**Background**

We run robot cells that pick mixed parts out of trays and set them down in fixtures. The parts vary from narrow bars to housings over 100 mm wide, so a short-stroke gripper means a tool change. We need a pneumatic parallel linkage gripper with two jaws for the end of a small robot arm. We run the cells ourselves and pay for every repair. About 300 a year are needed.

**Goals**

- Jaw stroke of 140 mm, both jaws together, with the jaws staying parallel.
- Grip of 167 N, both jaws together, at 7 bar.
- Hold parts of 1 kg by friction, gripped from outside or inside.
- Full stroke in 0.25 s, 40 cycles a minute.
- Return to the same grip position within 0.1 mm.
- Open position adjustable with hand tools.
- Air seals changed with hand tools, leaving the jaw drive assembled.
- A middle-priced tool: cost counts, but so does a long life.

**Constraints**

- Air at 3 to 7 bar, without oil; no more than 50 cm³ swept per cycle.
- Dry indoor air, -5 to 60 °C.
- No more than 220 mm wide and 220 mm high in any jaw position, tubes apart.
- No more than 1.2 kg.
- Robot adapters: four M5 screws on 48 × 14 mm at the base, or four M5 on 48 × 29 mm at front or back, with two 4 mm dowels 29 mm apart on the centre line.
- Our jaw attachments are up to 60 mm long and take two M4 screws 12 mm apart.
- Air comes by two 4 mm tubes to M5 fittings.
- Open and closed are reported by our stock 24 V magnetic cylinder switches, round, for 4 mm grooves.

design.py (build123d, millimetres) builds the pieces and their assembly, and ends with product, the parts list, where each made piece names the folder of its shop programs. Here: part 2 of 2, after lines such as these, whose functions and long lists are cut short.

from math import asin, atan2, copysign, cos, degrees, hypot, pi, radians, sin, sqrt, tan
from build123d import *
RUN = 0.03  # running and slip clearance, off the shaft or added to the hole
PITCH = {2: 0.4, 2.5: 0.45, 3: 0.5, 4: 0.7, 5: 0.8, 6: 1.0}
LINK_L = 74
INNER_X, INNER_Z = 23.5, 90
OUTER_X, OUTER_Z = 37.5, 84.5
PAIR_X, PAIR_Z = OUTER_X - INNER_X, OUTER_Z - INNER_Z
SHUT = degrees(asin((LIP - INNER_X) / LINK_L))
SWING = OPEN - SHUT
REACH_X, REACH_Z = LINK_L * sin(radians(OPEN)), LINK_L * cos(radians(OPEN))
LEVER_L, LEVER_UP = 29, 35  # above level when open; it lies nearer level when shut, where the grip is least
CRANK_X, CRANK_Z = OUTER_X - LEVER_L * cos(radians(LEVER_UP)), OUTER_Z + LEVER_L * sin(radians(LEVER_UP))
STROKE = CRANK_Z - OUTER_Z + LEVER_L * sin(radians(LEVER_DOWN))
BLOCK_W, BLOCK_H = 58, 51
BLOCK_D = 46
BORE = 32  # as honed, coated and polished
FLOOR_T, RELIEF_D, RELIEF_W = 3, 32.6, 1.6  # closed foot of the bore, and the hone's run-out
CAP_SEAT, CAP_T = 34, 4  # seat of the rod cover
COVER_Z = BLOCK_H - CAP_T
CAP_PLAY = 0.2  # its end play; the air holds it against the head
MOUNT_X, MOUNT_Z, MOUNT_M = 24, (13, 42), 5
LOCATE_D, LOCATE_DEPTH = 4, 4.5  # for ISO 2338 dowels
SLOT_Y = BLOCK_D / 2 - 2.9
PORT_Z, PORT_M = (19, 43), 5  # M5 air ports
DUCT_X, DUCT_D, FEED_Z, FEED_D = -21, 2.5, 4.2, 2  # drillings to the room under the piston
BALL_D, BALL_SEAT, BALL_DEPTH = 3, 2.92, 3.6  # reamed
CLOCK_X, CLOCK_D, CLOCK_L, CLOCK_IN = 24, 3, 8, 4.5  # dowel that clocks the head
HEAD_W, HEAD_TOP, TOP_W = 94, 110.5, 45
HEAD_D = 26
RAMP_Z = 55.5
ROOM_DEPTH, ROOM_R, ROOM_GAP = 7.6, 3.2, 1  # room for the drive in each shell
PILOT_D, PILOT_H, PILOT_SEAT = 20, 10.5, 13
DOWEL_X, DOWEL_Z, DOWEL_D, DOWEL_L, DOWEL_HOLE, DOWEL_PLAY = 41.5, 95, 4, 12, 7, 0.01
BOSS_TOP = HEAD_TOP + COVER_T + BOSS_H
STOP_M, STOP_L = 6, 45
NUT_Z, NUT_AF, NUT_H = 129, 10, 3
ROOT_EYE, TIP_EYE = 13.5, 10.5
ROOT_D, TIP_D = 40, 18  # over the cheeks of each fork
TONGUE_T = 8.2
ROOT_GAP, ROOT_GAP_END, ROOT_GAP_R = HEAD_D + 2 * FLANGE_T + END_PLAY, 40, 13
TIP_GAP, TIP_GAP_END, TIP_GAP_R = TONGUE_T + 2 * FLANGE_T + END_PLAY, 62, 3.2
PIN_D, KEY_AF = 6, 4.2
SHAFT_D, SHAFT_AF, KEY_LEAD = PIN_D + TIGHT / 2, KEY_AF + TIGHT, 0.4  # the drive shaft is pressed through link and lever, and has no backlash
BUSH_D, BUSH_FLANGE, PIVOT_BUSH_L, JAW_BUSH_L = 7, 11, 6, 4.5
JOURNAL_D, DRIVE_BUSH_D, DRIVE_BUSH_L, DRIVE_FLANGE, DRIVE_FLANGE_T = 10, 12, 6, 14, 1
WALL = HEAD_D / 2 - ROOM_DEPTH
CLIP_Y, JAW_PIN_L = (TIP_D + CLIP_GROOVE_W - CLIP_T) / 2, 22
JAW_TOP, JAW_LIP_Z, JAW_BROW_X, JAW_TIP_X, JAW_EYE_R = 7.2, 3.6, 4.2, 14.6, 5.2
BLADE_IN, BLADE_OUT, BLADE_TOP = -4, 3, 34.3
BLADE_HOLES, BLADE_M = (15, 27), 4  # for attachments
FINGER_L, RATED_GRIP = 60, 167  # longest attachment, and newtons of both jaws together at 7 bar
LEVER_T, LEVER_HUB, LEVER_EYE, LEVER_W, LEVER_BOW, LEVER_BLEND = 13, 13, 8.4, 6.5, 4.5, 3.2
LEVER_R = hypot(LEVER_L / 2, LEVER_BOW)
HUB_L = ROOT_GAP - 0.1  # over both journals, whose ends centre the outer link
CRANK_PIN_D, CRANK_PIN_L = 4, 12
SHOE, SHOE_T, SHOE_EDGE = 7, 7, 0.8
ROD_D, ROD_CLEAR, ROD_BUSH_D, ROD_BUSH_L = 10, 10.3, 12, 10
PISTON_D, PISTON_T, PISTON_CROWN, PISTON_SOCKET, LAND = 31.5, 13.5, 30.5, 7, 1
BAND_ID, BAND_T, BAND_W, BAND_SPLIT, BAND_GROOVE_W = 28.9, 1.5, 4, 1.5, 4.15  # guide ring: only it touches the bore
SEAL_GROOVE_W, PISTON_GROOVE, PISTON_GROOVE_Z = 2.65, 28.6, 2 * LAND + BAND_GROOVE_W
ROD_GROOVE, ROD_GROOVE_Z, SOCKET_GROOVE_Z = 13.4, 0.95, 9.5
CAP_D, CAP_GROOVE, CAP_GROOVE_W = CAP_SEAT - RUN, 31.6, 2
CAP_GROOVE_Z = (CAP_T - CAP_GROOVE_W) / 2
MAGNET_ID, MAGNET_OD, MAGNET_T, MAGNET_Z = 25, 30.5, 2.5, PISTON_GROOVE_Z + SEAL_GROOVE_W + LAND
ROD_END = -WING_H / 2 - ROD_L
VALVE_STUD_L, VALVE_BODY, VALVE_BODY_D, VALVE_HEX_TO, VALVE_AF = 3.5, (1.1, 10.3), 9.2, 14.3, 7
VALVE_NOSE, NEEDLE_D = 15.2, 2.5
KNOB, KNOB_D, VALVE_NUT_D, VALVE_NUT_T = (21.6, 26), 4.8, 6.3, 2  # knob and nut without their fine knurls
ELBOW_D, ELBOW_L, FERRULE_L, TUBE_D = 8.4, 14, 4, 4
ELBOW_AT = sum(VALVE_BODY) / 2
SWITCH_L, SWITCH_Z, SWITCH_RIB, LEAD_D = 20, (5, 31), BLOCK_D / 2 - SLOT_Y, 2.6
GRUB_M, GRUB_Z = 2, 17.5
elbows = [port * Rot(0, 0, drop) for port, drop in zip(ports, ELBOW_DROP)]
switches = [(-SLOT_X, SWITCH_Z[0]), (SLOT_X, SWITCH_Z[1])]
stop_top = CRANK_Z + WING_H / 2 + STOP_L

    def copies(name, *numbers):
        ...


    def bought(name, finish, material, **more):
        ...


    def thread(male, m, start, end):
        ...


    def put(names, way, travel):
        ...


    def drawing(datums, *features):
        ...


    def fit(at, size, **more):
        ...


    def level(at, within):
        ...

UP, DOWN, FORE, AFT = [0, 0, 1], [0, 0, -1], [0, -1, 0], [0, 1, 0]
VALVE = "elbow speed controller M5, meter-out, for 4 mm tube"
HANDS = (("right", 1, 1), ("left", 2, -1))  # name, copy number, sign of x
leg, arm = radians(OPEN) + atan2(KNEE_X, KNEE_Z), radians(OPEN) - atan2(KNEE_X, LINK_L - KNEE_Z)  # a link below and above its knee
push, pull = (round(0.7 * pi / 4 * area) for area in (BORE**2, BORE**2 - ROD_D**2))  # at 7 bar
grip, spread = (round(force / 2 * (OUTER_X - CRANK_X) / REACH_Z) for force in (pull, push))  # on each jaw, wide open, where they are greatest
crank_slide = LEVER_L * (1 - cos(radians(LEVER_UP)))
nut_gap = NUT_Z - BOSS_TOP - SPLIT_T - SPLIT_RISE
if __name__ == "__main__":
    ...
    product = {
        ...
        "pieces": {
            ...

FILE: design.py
            "Speed controller needle": bought(VALVE, "nickel", "brass C360", threads=[thread(True, NEEDLE_D, [0, 0, VALVE_BODY[1]], [0, 0, KNOB[0]])]),
            "Speed controller nut": bought(VALVE, "nickel", "brass C360", threads=[thread(False, NEEDLE_D, [0, 0, 0], [0, 0, VALVE_NUT_T])]),
            "Magnetic switch": bought("magnetic cylinder sensor for 4 mm C-slot, PNP, 24 V 50 mA, with 0.3 m lead and M8 plug", "black plastic", "PA6", grams=2,
                                      threads=[thread(False, GRUB_M, [0, SWITCH_RIB, GRUB_Z], [0, -1.5, GRUB_Z])]),
            "Switch clamp screw": {"bought": f"ISO4026 M{GRUB_M}x4", "finish": "stainless steel"},
        },
        # Needles, nuts and elbows of the speed controllers are set once on the robot, and are counted with the housing
        "bodies": {
            "housing": ["Cylinder block-1"],
            "piston": ["Piston-1", "Guide ring-1", "Piston seal-1", "Magnet ring-1", "Rod seal-2", "Bumper-1", "Piston screw with thread lock-1", "Piston rod-1"],
            "stop screw": ["Stop screw-1"],
            "lock nut": ["Lock nut-1"],
            "spring washer": ["Spring washer-1"],
            **{body: names for hand, n, _ in HANDS for body, names in {
                f"{hand} block": [f"Sliding block-{n}"],
                f"{hand} outer link": [f"Outer link-{n}", f"Drive shaft-{n}", f"Lever-{n}", f"Lever pin-{n}", f"Jaw pin-{2 * n}", *copies("Pin circlip", 4 * n - 1, 4 * n)],
                f"{hand} inner link": [f"Inner link-{n}", f"Pivot pin-{n}", f"Jaw pin-{2 * n - 1}", *copies("Pin circlip", 4 * n - 3, 4 * n - 2)],
                f"{hand} jaw": [f"Jaw-{n}", *copies("Jaw bush", *range(4 * n - 3, 4 * n + 1))],
            }.items()},
        },
        "joins": [
            ["Label-1", "Front head shell-1", "glue"],
            ["Bumper-1", "Piston-1", "glue"],
            ["Rod bush-1", "Rod cover-1", "press"],
            ["Clocking dowel-1", "Cylinder block-1", "press"],
            *[[f"Sealing ball-{n}", "Cylinder block-1", "press"] for n in (1, 2)],
            # Each switch is jacked against the lips of its slot by its own screw
            *[[f"Magnetic switch-{n}", "Cylinder block-1", "clamp"] for n in (1, 2)],
            *[[f"Shell dowel-{n}", "Front head shell-1", "press"] for n in (1, 2)],
            *[[f"{bush}-{n}", f"{half} head shell-1", "press"] for bush in ("Drive bush", "Pivot bush") for half, numbers in (("Front", (1, 4)), ("Rear", (2, 3))) for n in numbers],
            *[[f"Jaw bush-{n}", f"Jaw-{(n + 3) // 4}", "press"] for n in range(1, 9)],
            *[[f"Pivot pin-{n}", f"Inner link-{n}", "press"] for n in (1, 2)],
            *[[f"Lever pin-{n}", f"Lever-{n}", "press"] for n in (1, 2)],
            *[[f"Drive shaft-{n}", f"{hub}-{n}", "press"] for hub in ("Outer link", "Lever") for n in (1, 2)],
            *[[f"Jaw pin-{2 * n - k}", f"{link}-{n}", "press"] for link, k in (("Inner link", 1), ("Outer link", 0)) for n in (1, 2)],
        ],
        "joints": [
            {"name": "piston", "type": "slide", "on": "housing", "moves": "piston", "at": [0, 0, BLOCK_H], "axis": UP, "range": [-STROKE, 0]},
            *[joint for hand, _, k in HANDS for joint in (
                {"name": f"{hand} block", "type": "slide", "on": "piston", "moves": f"{hand} block", "at": [k * CRANK_X, 0, CRANK_Z], "axis": [k, 0, 0], "range": [-crank_slide, 0]},
                {"name": f"{hand} outer link", "type": "hinge", "on": "housing", "moves": f"{hand} outer link", "at": [k * OUTER_X, 0, OUTER_Z], "axis": [0, k, 0], "range": [-SWING, 0]},
                {"name": f"{hand} inner link", "type": "hinge", "on": "housing", "moves": f"{hand} inner link", "at": [k * INNER_X, 0, INNER_Z], "axis": [0, k, 0], "range": [-SWING, 0]},
                {"name": f"{hand} jaw", "type": "hinge", "on": f"{hand} outer link", "moves": f"{hand} jaw",
                 "at": [k * (OUTER_X + REACH_X), 0, OUTER_Z + REACH_Z], "axis": [0, k, 0], "range": [0, SWING]},
            )],
            {"name": "stop screw", "type": "screw", "on": "housing", "moves": "stop screw", "at": [0, 0, BOSS_TOP], "axis": UP, "pitch": PITCH[STOP_M],
             "range": [-360 * STROKE, 0], "after": {"piston": -STROKE, "lock nut": 360 * (STROKE - nut_gap)}, "holds_by": ["Lock nut-1", "Spring washer-1"]},
            {"name": "lock nut", "type": "screw", "on": "stop screw", "moves": "lock nut", "at": [0, 0, NUT_Z], "axis": UP, "pitch": PITCH[STOP_M],
             "range": [-360 * nut_gap, 360 * (stop_top - NUT_Z)], "comes_out": True},
            {"name": "spring washer", "type": "slide", "on": "housing", "moves": "spring washer", "at": [0, 0, BOSS_TOP], "axis": UP, "range": [0, nut_gap]},
        ],
        "loops": [loop for hand, _, k in HANDS for loop in (
            {"between": [f"{hand} block", f"{hand} outer link"], "at": [k * CRANK_X, 0, CRANK_Z], "axis": AFT},
            {"between": [f"{hand} jaw", f"{hand} inner link"], "at": [k * (INNER_X + REACH_X), 0, INNER_Z + REACH_Z], "axis": AFT},
        )],
        "stops": [
            {"joint": "piston", "at": 0, "between": ["Piston rod-1", "Stop screw-1"]},
            {"joint": "piston", "at": -STROKE, "between": ["Bumper-1", "Cylinder block-1"]},
            {"joint": "stop screw", "at": -360 * STROKE, "between": ["Stop screw-1", "Piston rod-1"]},
            {"joint": "spring washer", "at": 0, "between": ["Spring washer-1", "Top cover-1"]},
            {"joint": "spring washer", "at": nut_gap, "between": ["Spring washer-1", "Lock nut-1"]},
        ],
        # At 7 bar: rated is the closing pull, peak the opening push.
        "drives": [{"joint": "piston", "by": ["Cylinder block-1", "Piston-1"], "rated": pull, "peak": push, "speed": round(STROKE / 0.2), "brake": False}],
        "tools": [{"on": "Jaw-1", "at": [INNER_X + REACH_X + BLADE_IN, 0, INNER_Z + REACH_Z + sum(BLADE_HOLES) / 2], "payload_kg": 1}],
        # Air, 3 to 7 bar from the cell's 5/2 valve: the lower port opens the jaws, the upper port closes them.
        # 24 V DC, 50 mA from the robot's tool I/O through each M8 plug (pin 1 plus, pin 3 minus, pin 4 signal):
        # switch 1 reports closed, switch 2 open. The cell's stop circuit acts on the valve.
        "cables": [{"d": LEAD_D, "finish": "black rubber", "through": [["housing", [x, SLOT_Y, z], DOWN], ["housing", [x, SLOT_Y, 0], DOWN]]} for x, z in switches],
        # Seals, bore, rod, guides and lever pins are greased as they go in; the shells' parting takes anaerobic flange sealant.
        # The piston is pushed against the stop screw before the links go on: that clocks both levers for their drive shafts.
        "order": [
            put(["Cylinder block-1"], UP, 60),
            put(["Sealing ball-1"], DOWN, 10),
            put(["Sealing ball-2"], [-1, 0, 0], 10),
            put(["Clocking dowel-1"], UP, 10),
            {"group": "head", "steps": [
                put(["Front head shell-1"], AFT, 30),
                put(copies("Pivot bush", 1, 4), FORE, 10),
                put(copies("Drive bush", 1, 4) + copies("Shell dowel", 1, 2), AFT, 20),
                {"group": "drive", "steps": [
                    put(["Piston rod-1"], UP, 80),
                    {"group": "rod cover", "steps": [put(["Rod cover-1"], UP, 20), put(["Rod seal-1"], DOWN, 10), put(["Rod bush-1"], UP, 15), put(["Cover seal-1"], DOWN, 10)]},
                    put(["@rod cover"], DOWN, 30),
                    {"group": "piston", "steps": [put(["Piston-1"], UP, 15), put(["Magnet ring-1"], UP, 10), put(["Piston seal-1"], DOWN, 15),
                                                  put(["Guide ring-1"], DOWN, 10), put(["Rod seal-2"], UP, 10), put(["Bumper-1"], DOWN, 10)]},
                    put(["@piston"], DOWN, 15),
                    put(["Piston screw with thread lock-1"], DOWN, 20),
                    *[step for hand, n, k in HANDS for step in (
                        {"group": f"{hand} lever", "steps": [put([f"Lever-{n}"], UP, 20), put([f"Sliding block-{n}"], [-k, 0, 0], 15), put([f"Lever pin-{n}"], FORE, 15)]},
                        put([f"@{hand} lever"], [k, 0, 0], 20))]]},
                put(["@drive"], AFT, 30),
                {"group": "rear shell", "steps": [put(["Rear head shell-1"], FORE, 30), put(copies("Pivot bush", 2, 3), AFT, 10), put(copies("Drive bush", 2, 3), FORE, 20)]},
                put(["@rear shell"], AFT, 30),
                put(copies("Shell screw", 1, 2, 3, 4), AFT, 35),
                put(["Top cover-1"], UP, 15),
                put(copies("Cover screw", 1, 2, 3, 4), UP, 15)]},
            put(["@head"], UP, 25),
            put(copies("Head screw", 1, 2, 3, 4), DOWN, 65),
            put(["Stop screw-1"], UP, 15),
            *[step for hand, n, k in HANDS for step in (
                put([f"Inner link-{n}"], [k * sin(leg), 0, cos(leg)], 45),
                put([f"Pivot pin-{n}"], FORE, 45),
                put([f"Outer link-{n}"], [k * sin(leg), 0, cos(leg)], 30),
                put([f"Drive shaft-{n}"], FORE, 45),
                {"group": f"{hand} jaw", "steps": [put([f"Jaw-{n}"], UP, 20), put(copies("Jaw bush", 4 * n - 3, 4 * n - 1), [0, -k, 0], 10), put(copies("Jaw bush", 4 * n - 2, 4 * n), [0, k, 0], 10)]},
                put([f"@{hand} jaw"], [k * sin(arm), 0, cos(arm)], 25),
                put(copies("Jaw pin", 2 * n - 1, 2 * n), FORE, 25))],
            put(copies("Pin circlip", 1, 3, 5, 7), FORE, 5),
            put(copies("Pin circlip", 2, 4, 6, 8), AFT, 5),
            put(["Spring washer-1"], UP, 40),
            put(["Lock nut-1"], UP, 30),
            put(copies("Port gasket", 1, 2), [-1, 0, 0], 5),
            *[put([f"Speed controller {part}-{n}" for part in ("stud", "elbow", "ferrule", "needle", "nut")], [-1, 0, 0], 10) for n in (1, 2)],
            put(copies("Magnetic switch", 1, 2), DOWN, 55),
            put(copies("Switch clamp screw", 1, 2), AFT, 10),
            put(["Label-1"], FORE, 10),
        ],
        "show": [
            {"move": {"piston": -STROKE}, "seconds": 1.2},
            {"move": {"piston": 0}, "seconds": 1.2},
            {"move": {"piston": -STROKE / 2}, "seconds": 0.8},
            {"move": {"piston": 0}, "seconds": 0.8},
            {"move": {"piston": -STROKE}, "seconds": 1},
            {"move": {"piston": 0}, "seconds": 1},
        ],
        "spec": {
            "grams": 1060,
            "size": [198, None, 173],
            "celsius": [-5, 60],
            "volts": 24,
            "mates": [["Cylinder block-1", "M5"]],
            "flows": [{"of": "air", "bar": 7, "in": list((elbow * Pos(0, ELBOW_L, ELBOW_AT)).position), "out": room, "bore": 1.2}
                      for elbow, room in zip(elbows, ([0, 0, PORT_Z[0]], [-(BORE + PISTON_CROWN) / 4, 0, PORT_Z[1] + 1]))],
            "loads": [{"in": "Cylinder block-1", "bar": 7},
                      *[{"on": f"Jaw-{n}", "newtons": force, "way": [way * k, 0, 0], "at": [k * (INNER_X + REACH_X + face), 0, INNER_Z + REACH_Z + JAW_TOP + FINGER_L]}
                        for _, n, k in HANDS for force, way, face in ((grip, 1, BLADE_IN), (spread, -1, BLADE_OUT))]],
            # The grip of both jaws at mid-stroke, as a torque on one link
            "work": [{"drive": "piston", "by": "fluid", "out": "right outer link", "travel": round(SWING), "newtons": round(RATED_GRIP * LINK_L * cos(radians(SHUT + SWING / 2))), "rated": pull}],
        },
        # Sizes hold after coating. Seats for one shaft are reamed through both shells, screwed together.
        "tolerances": {
            "Cylinder block": drawing(
                [[BORE / 2 + 3, 0, BLOCK_H], [BORE / 2, 0, BLOCK_H / 2], [CLOCK_X + CLOCK_D / 2, 0, BLOCK_H - 2]],
                fit([BORE / 2, 0, BLOCK_H / 2], "H8", ra=0.4), fit([CAP_SEAT / 2, 0, COVER_Z + 1], "H8", position=0.03, ra=0.8),
                level([BORE / 2 + 0.75, 0, COVER_Z - CAP_PLAY], 0.05), level([0, 0, FLOOR_T], 0.05),
                fit([DUCT_X, 0, BALL_DEPTH / 2], "H7"), fit([(BALL_DEPTH - BLOCK_W) / 2, 0, FEED_Z], "H7"), fit([CLOCK_X, 0, BLOCK_H - 2], "H7", position=0.05),
                *[fit([0, side * (BLOCK_D - LOCATE_DEPTH) / 2, z], "H7", position=0.05) for side in (-1, 1) for z in MOUNT_Z]),
            **{f"{half} head shell": drawing(
                [[0.6 * BLOCK_W / 2, 0, RAMP_Z], [DOWEL_X + DOWEL_D / 2, -DOWEL_HOLE / 2, DOWEL_Z], [-DOWEL_X - DOWEL_D / 2, -DOWEL_HOLE / 2, DOWEL_Z]],
                *[fit([x, -DOWEL_HOLE / 2, DOWEL_Z], "H7", position=0.02) for x in (-DOWEL_X, DOWEL_X)],
                *[fit([side * x, -ROOM_DEPTH - WALL / 2, z], "H7", position=0.02) for side in (-1, 1) for x, z in ((OUTER_X, OUTER_Z), (INNER_X, INNER_Z))],
                level([0, -HEAD_D / 2, INNER_Z + 10], 0.03), level([0, -ROOM_DEPTH, OUTER_Z], 0.03),
                level([0.8 * BLOCK_W / 2, -BLOCK_D / 4, BLOCK_H], 0.03), level([TOP_W / 4, -0.4 * HEAD_D, HEAD_TOP], 0.05),
                fit([0, -PILOT_D / 2, BLOCK_H + PILOT_H / 2], "H9", position=0.05)) for half in ("Front", "Rear")},
            "together": [["Front head shell", "Rear head shell"]],
            **{link: drawing(
                [[ROOT_EYE / 3, ROOT_GAP / 2, 0], [0, ROOT_D / 2 - 2, PIN_D / 2], [PIN_D / 2, TIP_D / 2 - 2, LINK_L]],
                *[fit([0, side * (TIP_D / 2 - 2), LINK_L], "H7", position=0.03) for side in (-1, 1)],
                *[fit([0, side * (ROOT_D / 2 - 2), PIN_D / 2], "H7") for side in (-1, 1)],
                level([ROOT_EYE / 3, -ROOT_GAP / 2, 0], 0.03), *[level([0, side * TIP_GAP / 2, LINK_L - 0.8 * PIN_D], 0.03) for side in (-1, 1)],
                *[level([0, side * TIP_D / 2, LINK_L - 0.8 * PIN_D], 0.03) for side in (-1, 1)]) for link in ("Inner link", "Outer link")},
            "Jaw": drawing(
                [[PAIR_X / 2, TONGUE_T / 2, PAIR_Z / 2], [BUSH_D / 2, 0, 0], [PAIR_X + BUSH_D / 2, 0, PAIR_Z]],
                *[fit([x, 0, z], "H7", position=0.02) for x, z in ((0, 0), (PAIR_X, PAIR_Z))],
                level([PAIR_X / 2, -TONGUE_T / 2, PAIR_Z / 2], 0.03), level([BLADE_IN, 0, JAW_TOP + 2], 0.05)),
            "Lever": drawing(
                [[-LEVER_L / 2, LEVER_T / 2, LEVER_BOW - LEVER_R], [JOURNAL_D / 2, HUB_L / 2 - 2, 0], [-LEVER_L - CRANK_PIN_D / 2, LEVER_T / 2 - 1, 0]],
                *[fit([JOURNAL_D / 2, side * (HUB_L / 2 - 2), 0], "h6", ra=0.4) for side in (-1, 1)], fit([0, 0, 0], "H7"),
                *[fit([-LEVER_L, side * (LEVER_T / 2 - 1), 0], "H7", position=0.03) for side in (-1, 1)],
                level([-LEVER_L / 2, -LEVER_T / 2, LEVER_BOW - LEVER_R], 0.03), *[level([0.4 * JOURNAL_D, side * HUB_L / 2, 0], 0.02) for side in (-1, 1)]),
            "Drive shaft": drawing(
                [[SHAFT_AF / 2, 0, 0], [0, SHAFT_D / 2, 0]],
                fit([0, SHAFT_D / 2, 0], "js5", ra=0.4), level([-SHAFT_AF / 2, 0, 0], 0.004)),
            "Jaw pin": drawing([[0, 0, JAW_PIN_L / 2], [PIN_D / 2, 0, 0]], fit([PIN_D / 2, 0, 0], "js5", ra=0.4)),
            "Sliding block": drawing(
                [[0, 0, (SHOE - RUN) / 2], [(CRANK_PIN_D + RUN) / 2, 0, 0]], fit([0, 0, 0], "H7", position=0.03), level([0, 0, -(SHOE - RUN) / 2], 0.015)),
            "Piston rod": drawing(
                [[0.35 * ROD_D, 0, ROD_END], [(ROD_D - RUN) / 2, 0, ROD_END / 2]], fit([(ROD_D - RUN) / 2, 0, ROD_END / 2], "h7", ra=0.2),
                *[level([x, 0, z], 0.01) for x in (-CRANK_X, CRANK_X) for z in (-SHOE / 2, SHOE / 2)]),
            "Piston": drawing(
                [[0.4 * ROD_D, 0, PISTON_T - PISTON_SOCKET], [ROD_D / 2, 0, SOCKET_GROOVE_Z - 1]], fit([ROD_D / 2, 0, SOCKET_GROOVE_Z - 1], "H7"),
                fit([BAND_ID / 2, 0, LAND + BAND_W / 2], "h8", position=0.03), fit([PISTON_GROOVE / 2, 0, PISTON_GROOVE_Z + 1], "h9", ra=0.8),
                fit([ROD_GROOVE / 2, 0, SOCKET_GROOVE_Z + 1], "H9", ra=0.8), fit([PISTON_D / 2, 0, MAGNET_Z - LAND / 2], "h11")),
            "Rod cover": drawing(
                [[(CAP_D + PILOT_D) / 4, 0, CAP_T], [CAP_D / 2, 0, CAP_T - CAP_GROOVE_Z / 2]], fit([CAP_D / 2, 0, CAP_T - CAP_GROOVE_Z / 2], "h7"),
                fit([PILOT_D / 2 - RUN, 0, CAP_T + PILOT_H / 2], "h8"), fit([ROD_BUSH_D / 2, 0, CAP_T + PILOT_H / 2], "H7", position=0.02),
                fit([CAP_GROOVE / 2, 0, CAP_T / 2], "h9", ra=0.8), fit([ROD_GROOVE / 2, 0, ROD_GROOVE_Z + 1], "H9", ra=0.8), level([(CAP_D + PILOT_D) / 4, 0, 0], 0.05)),
        },
    }
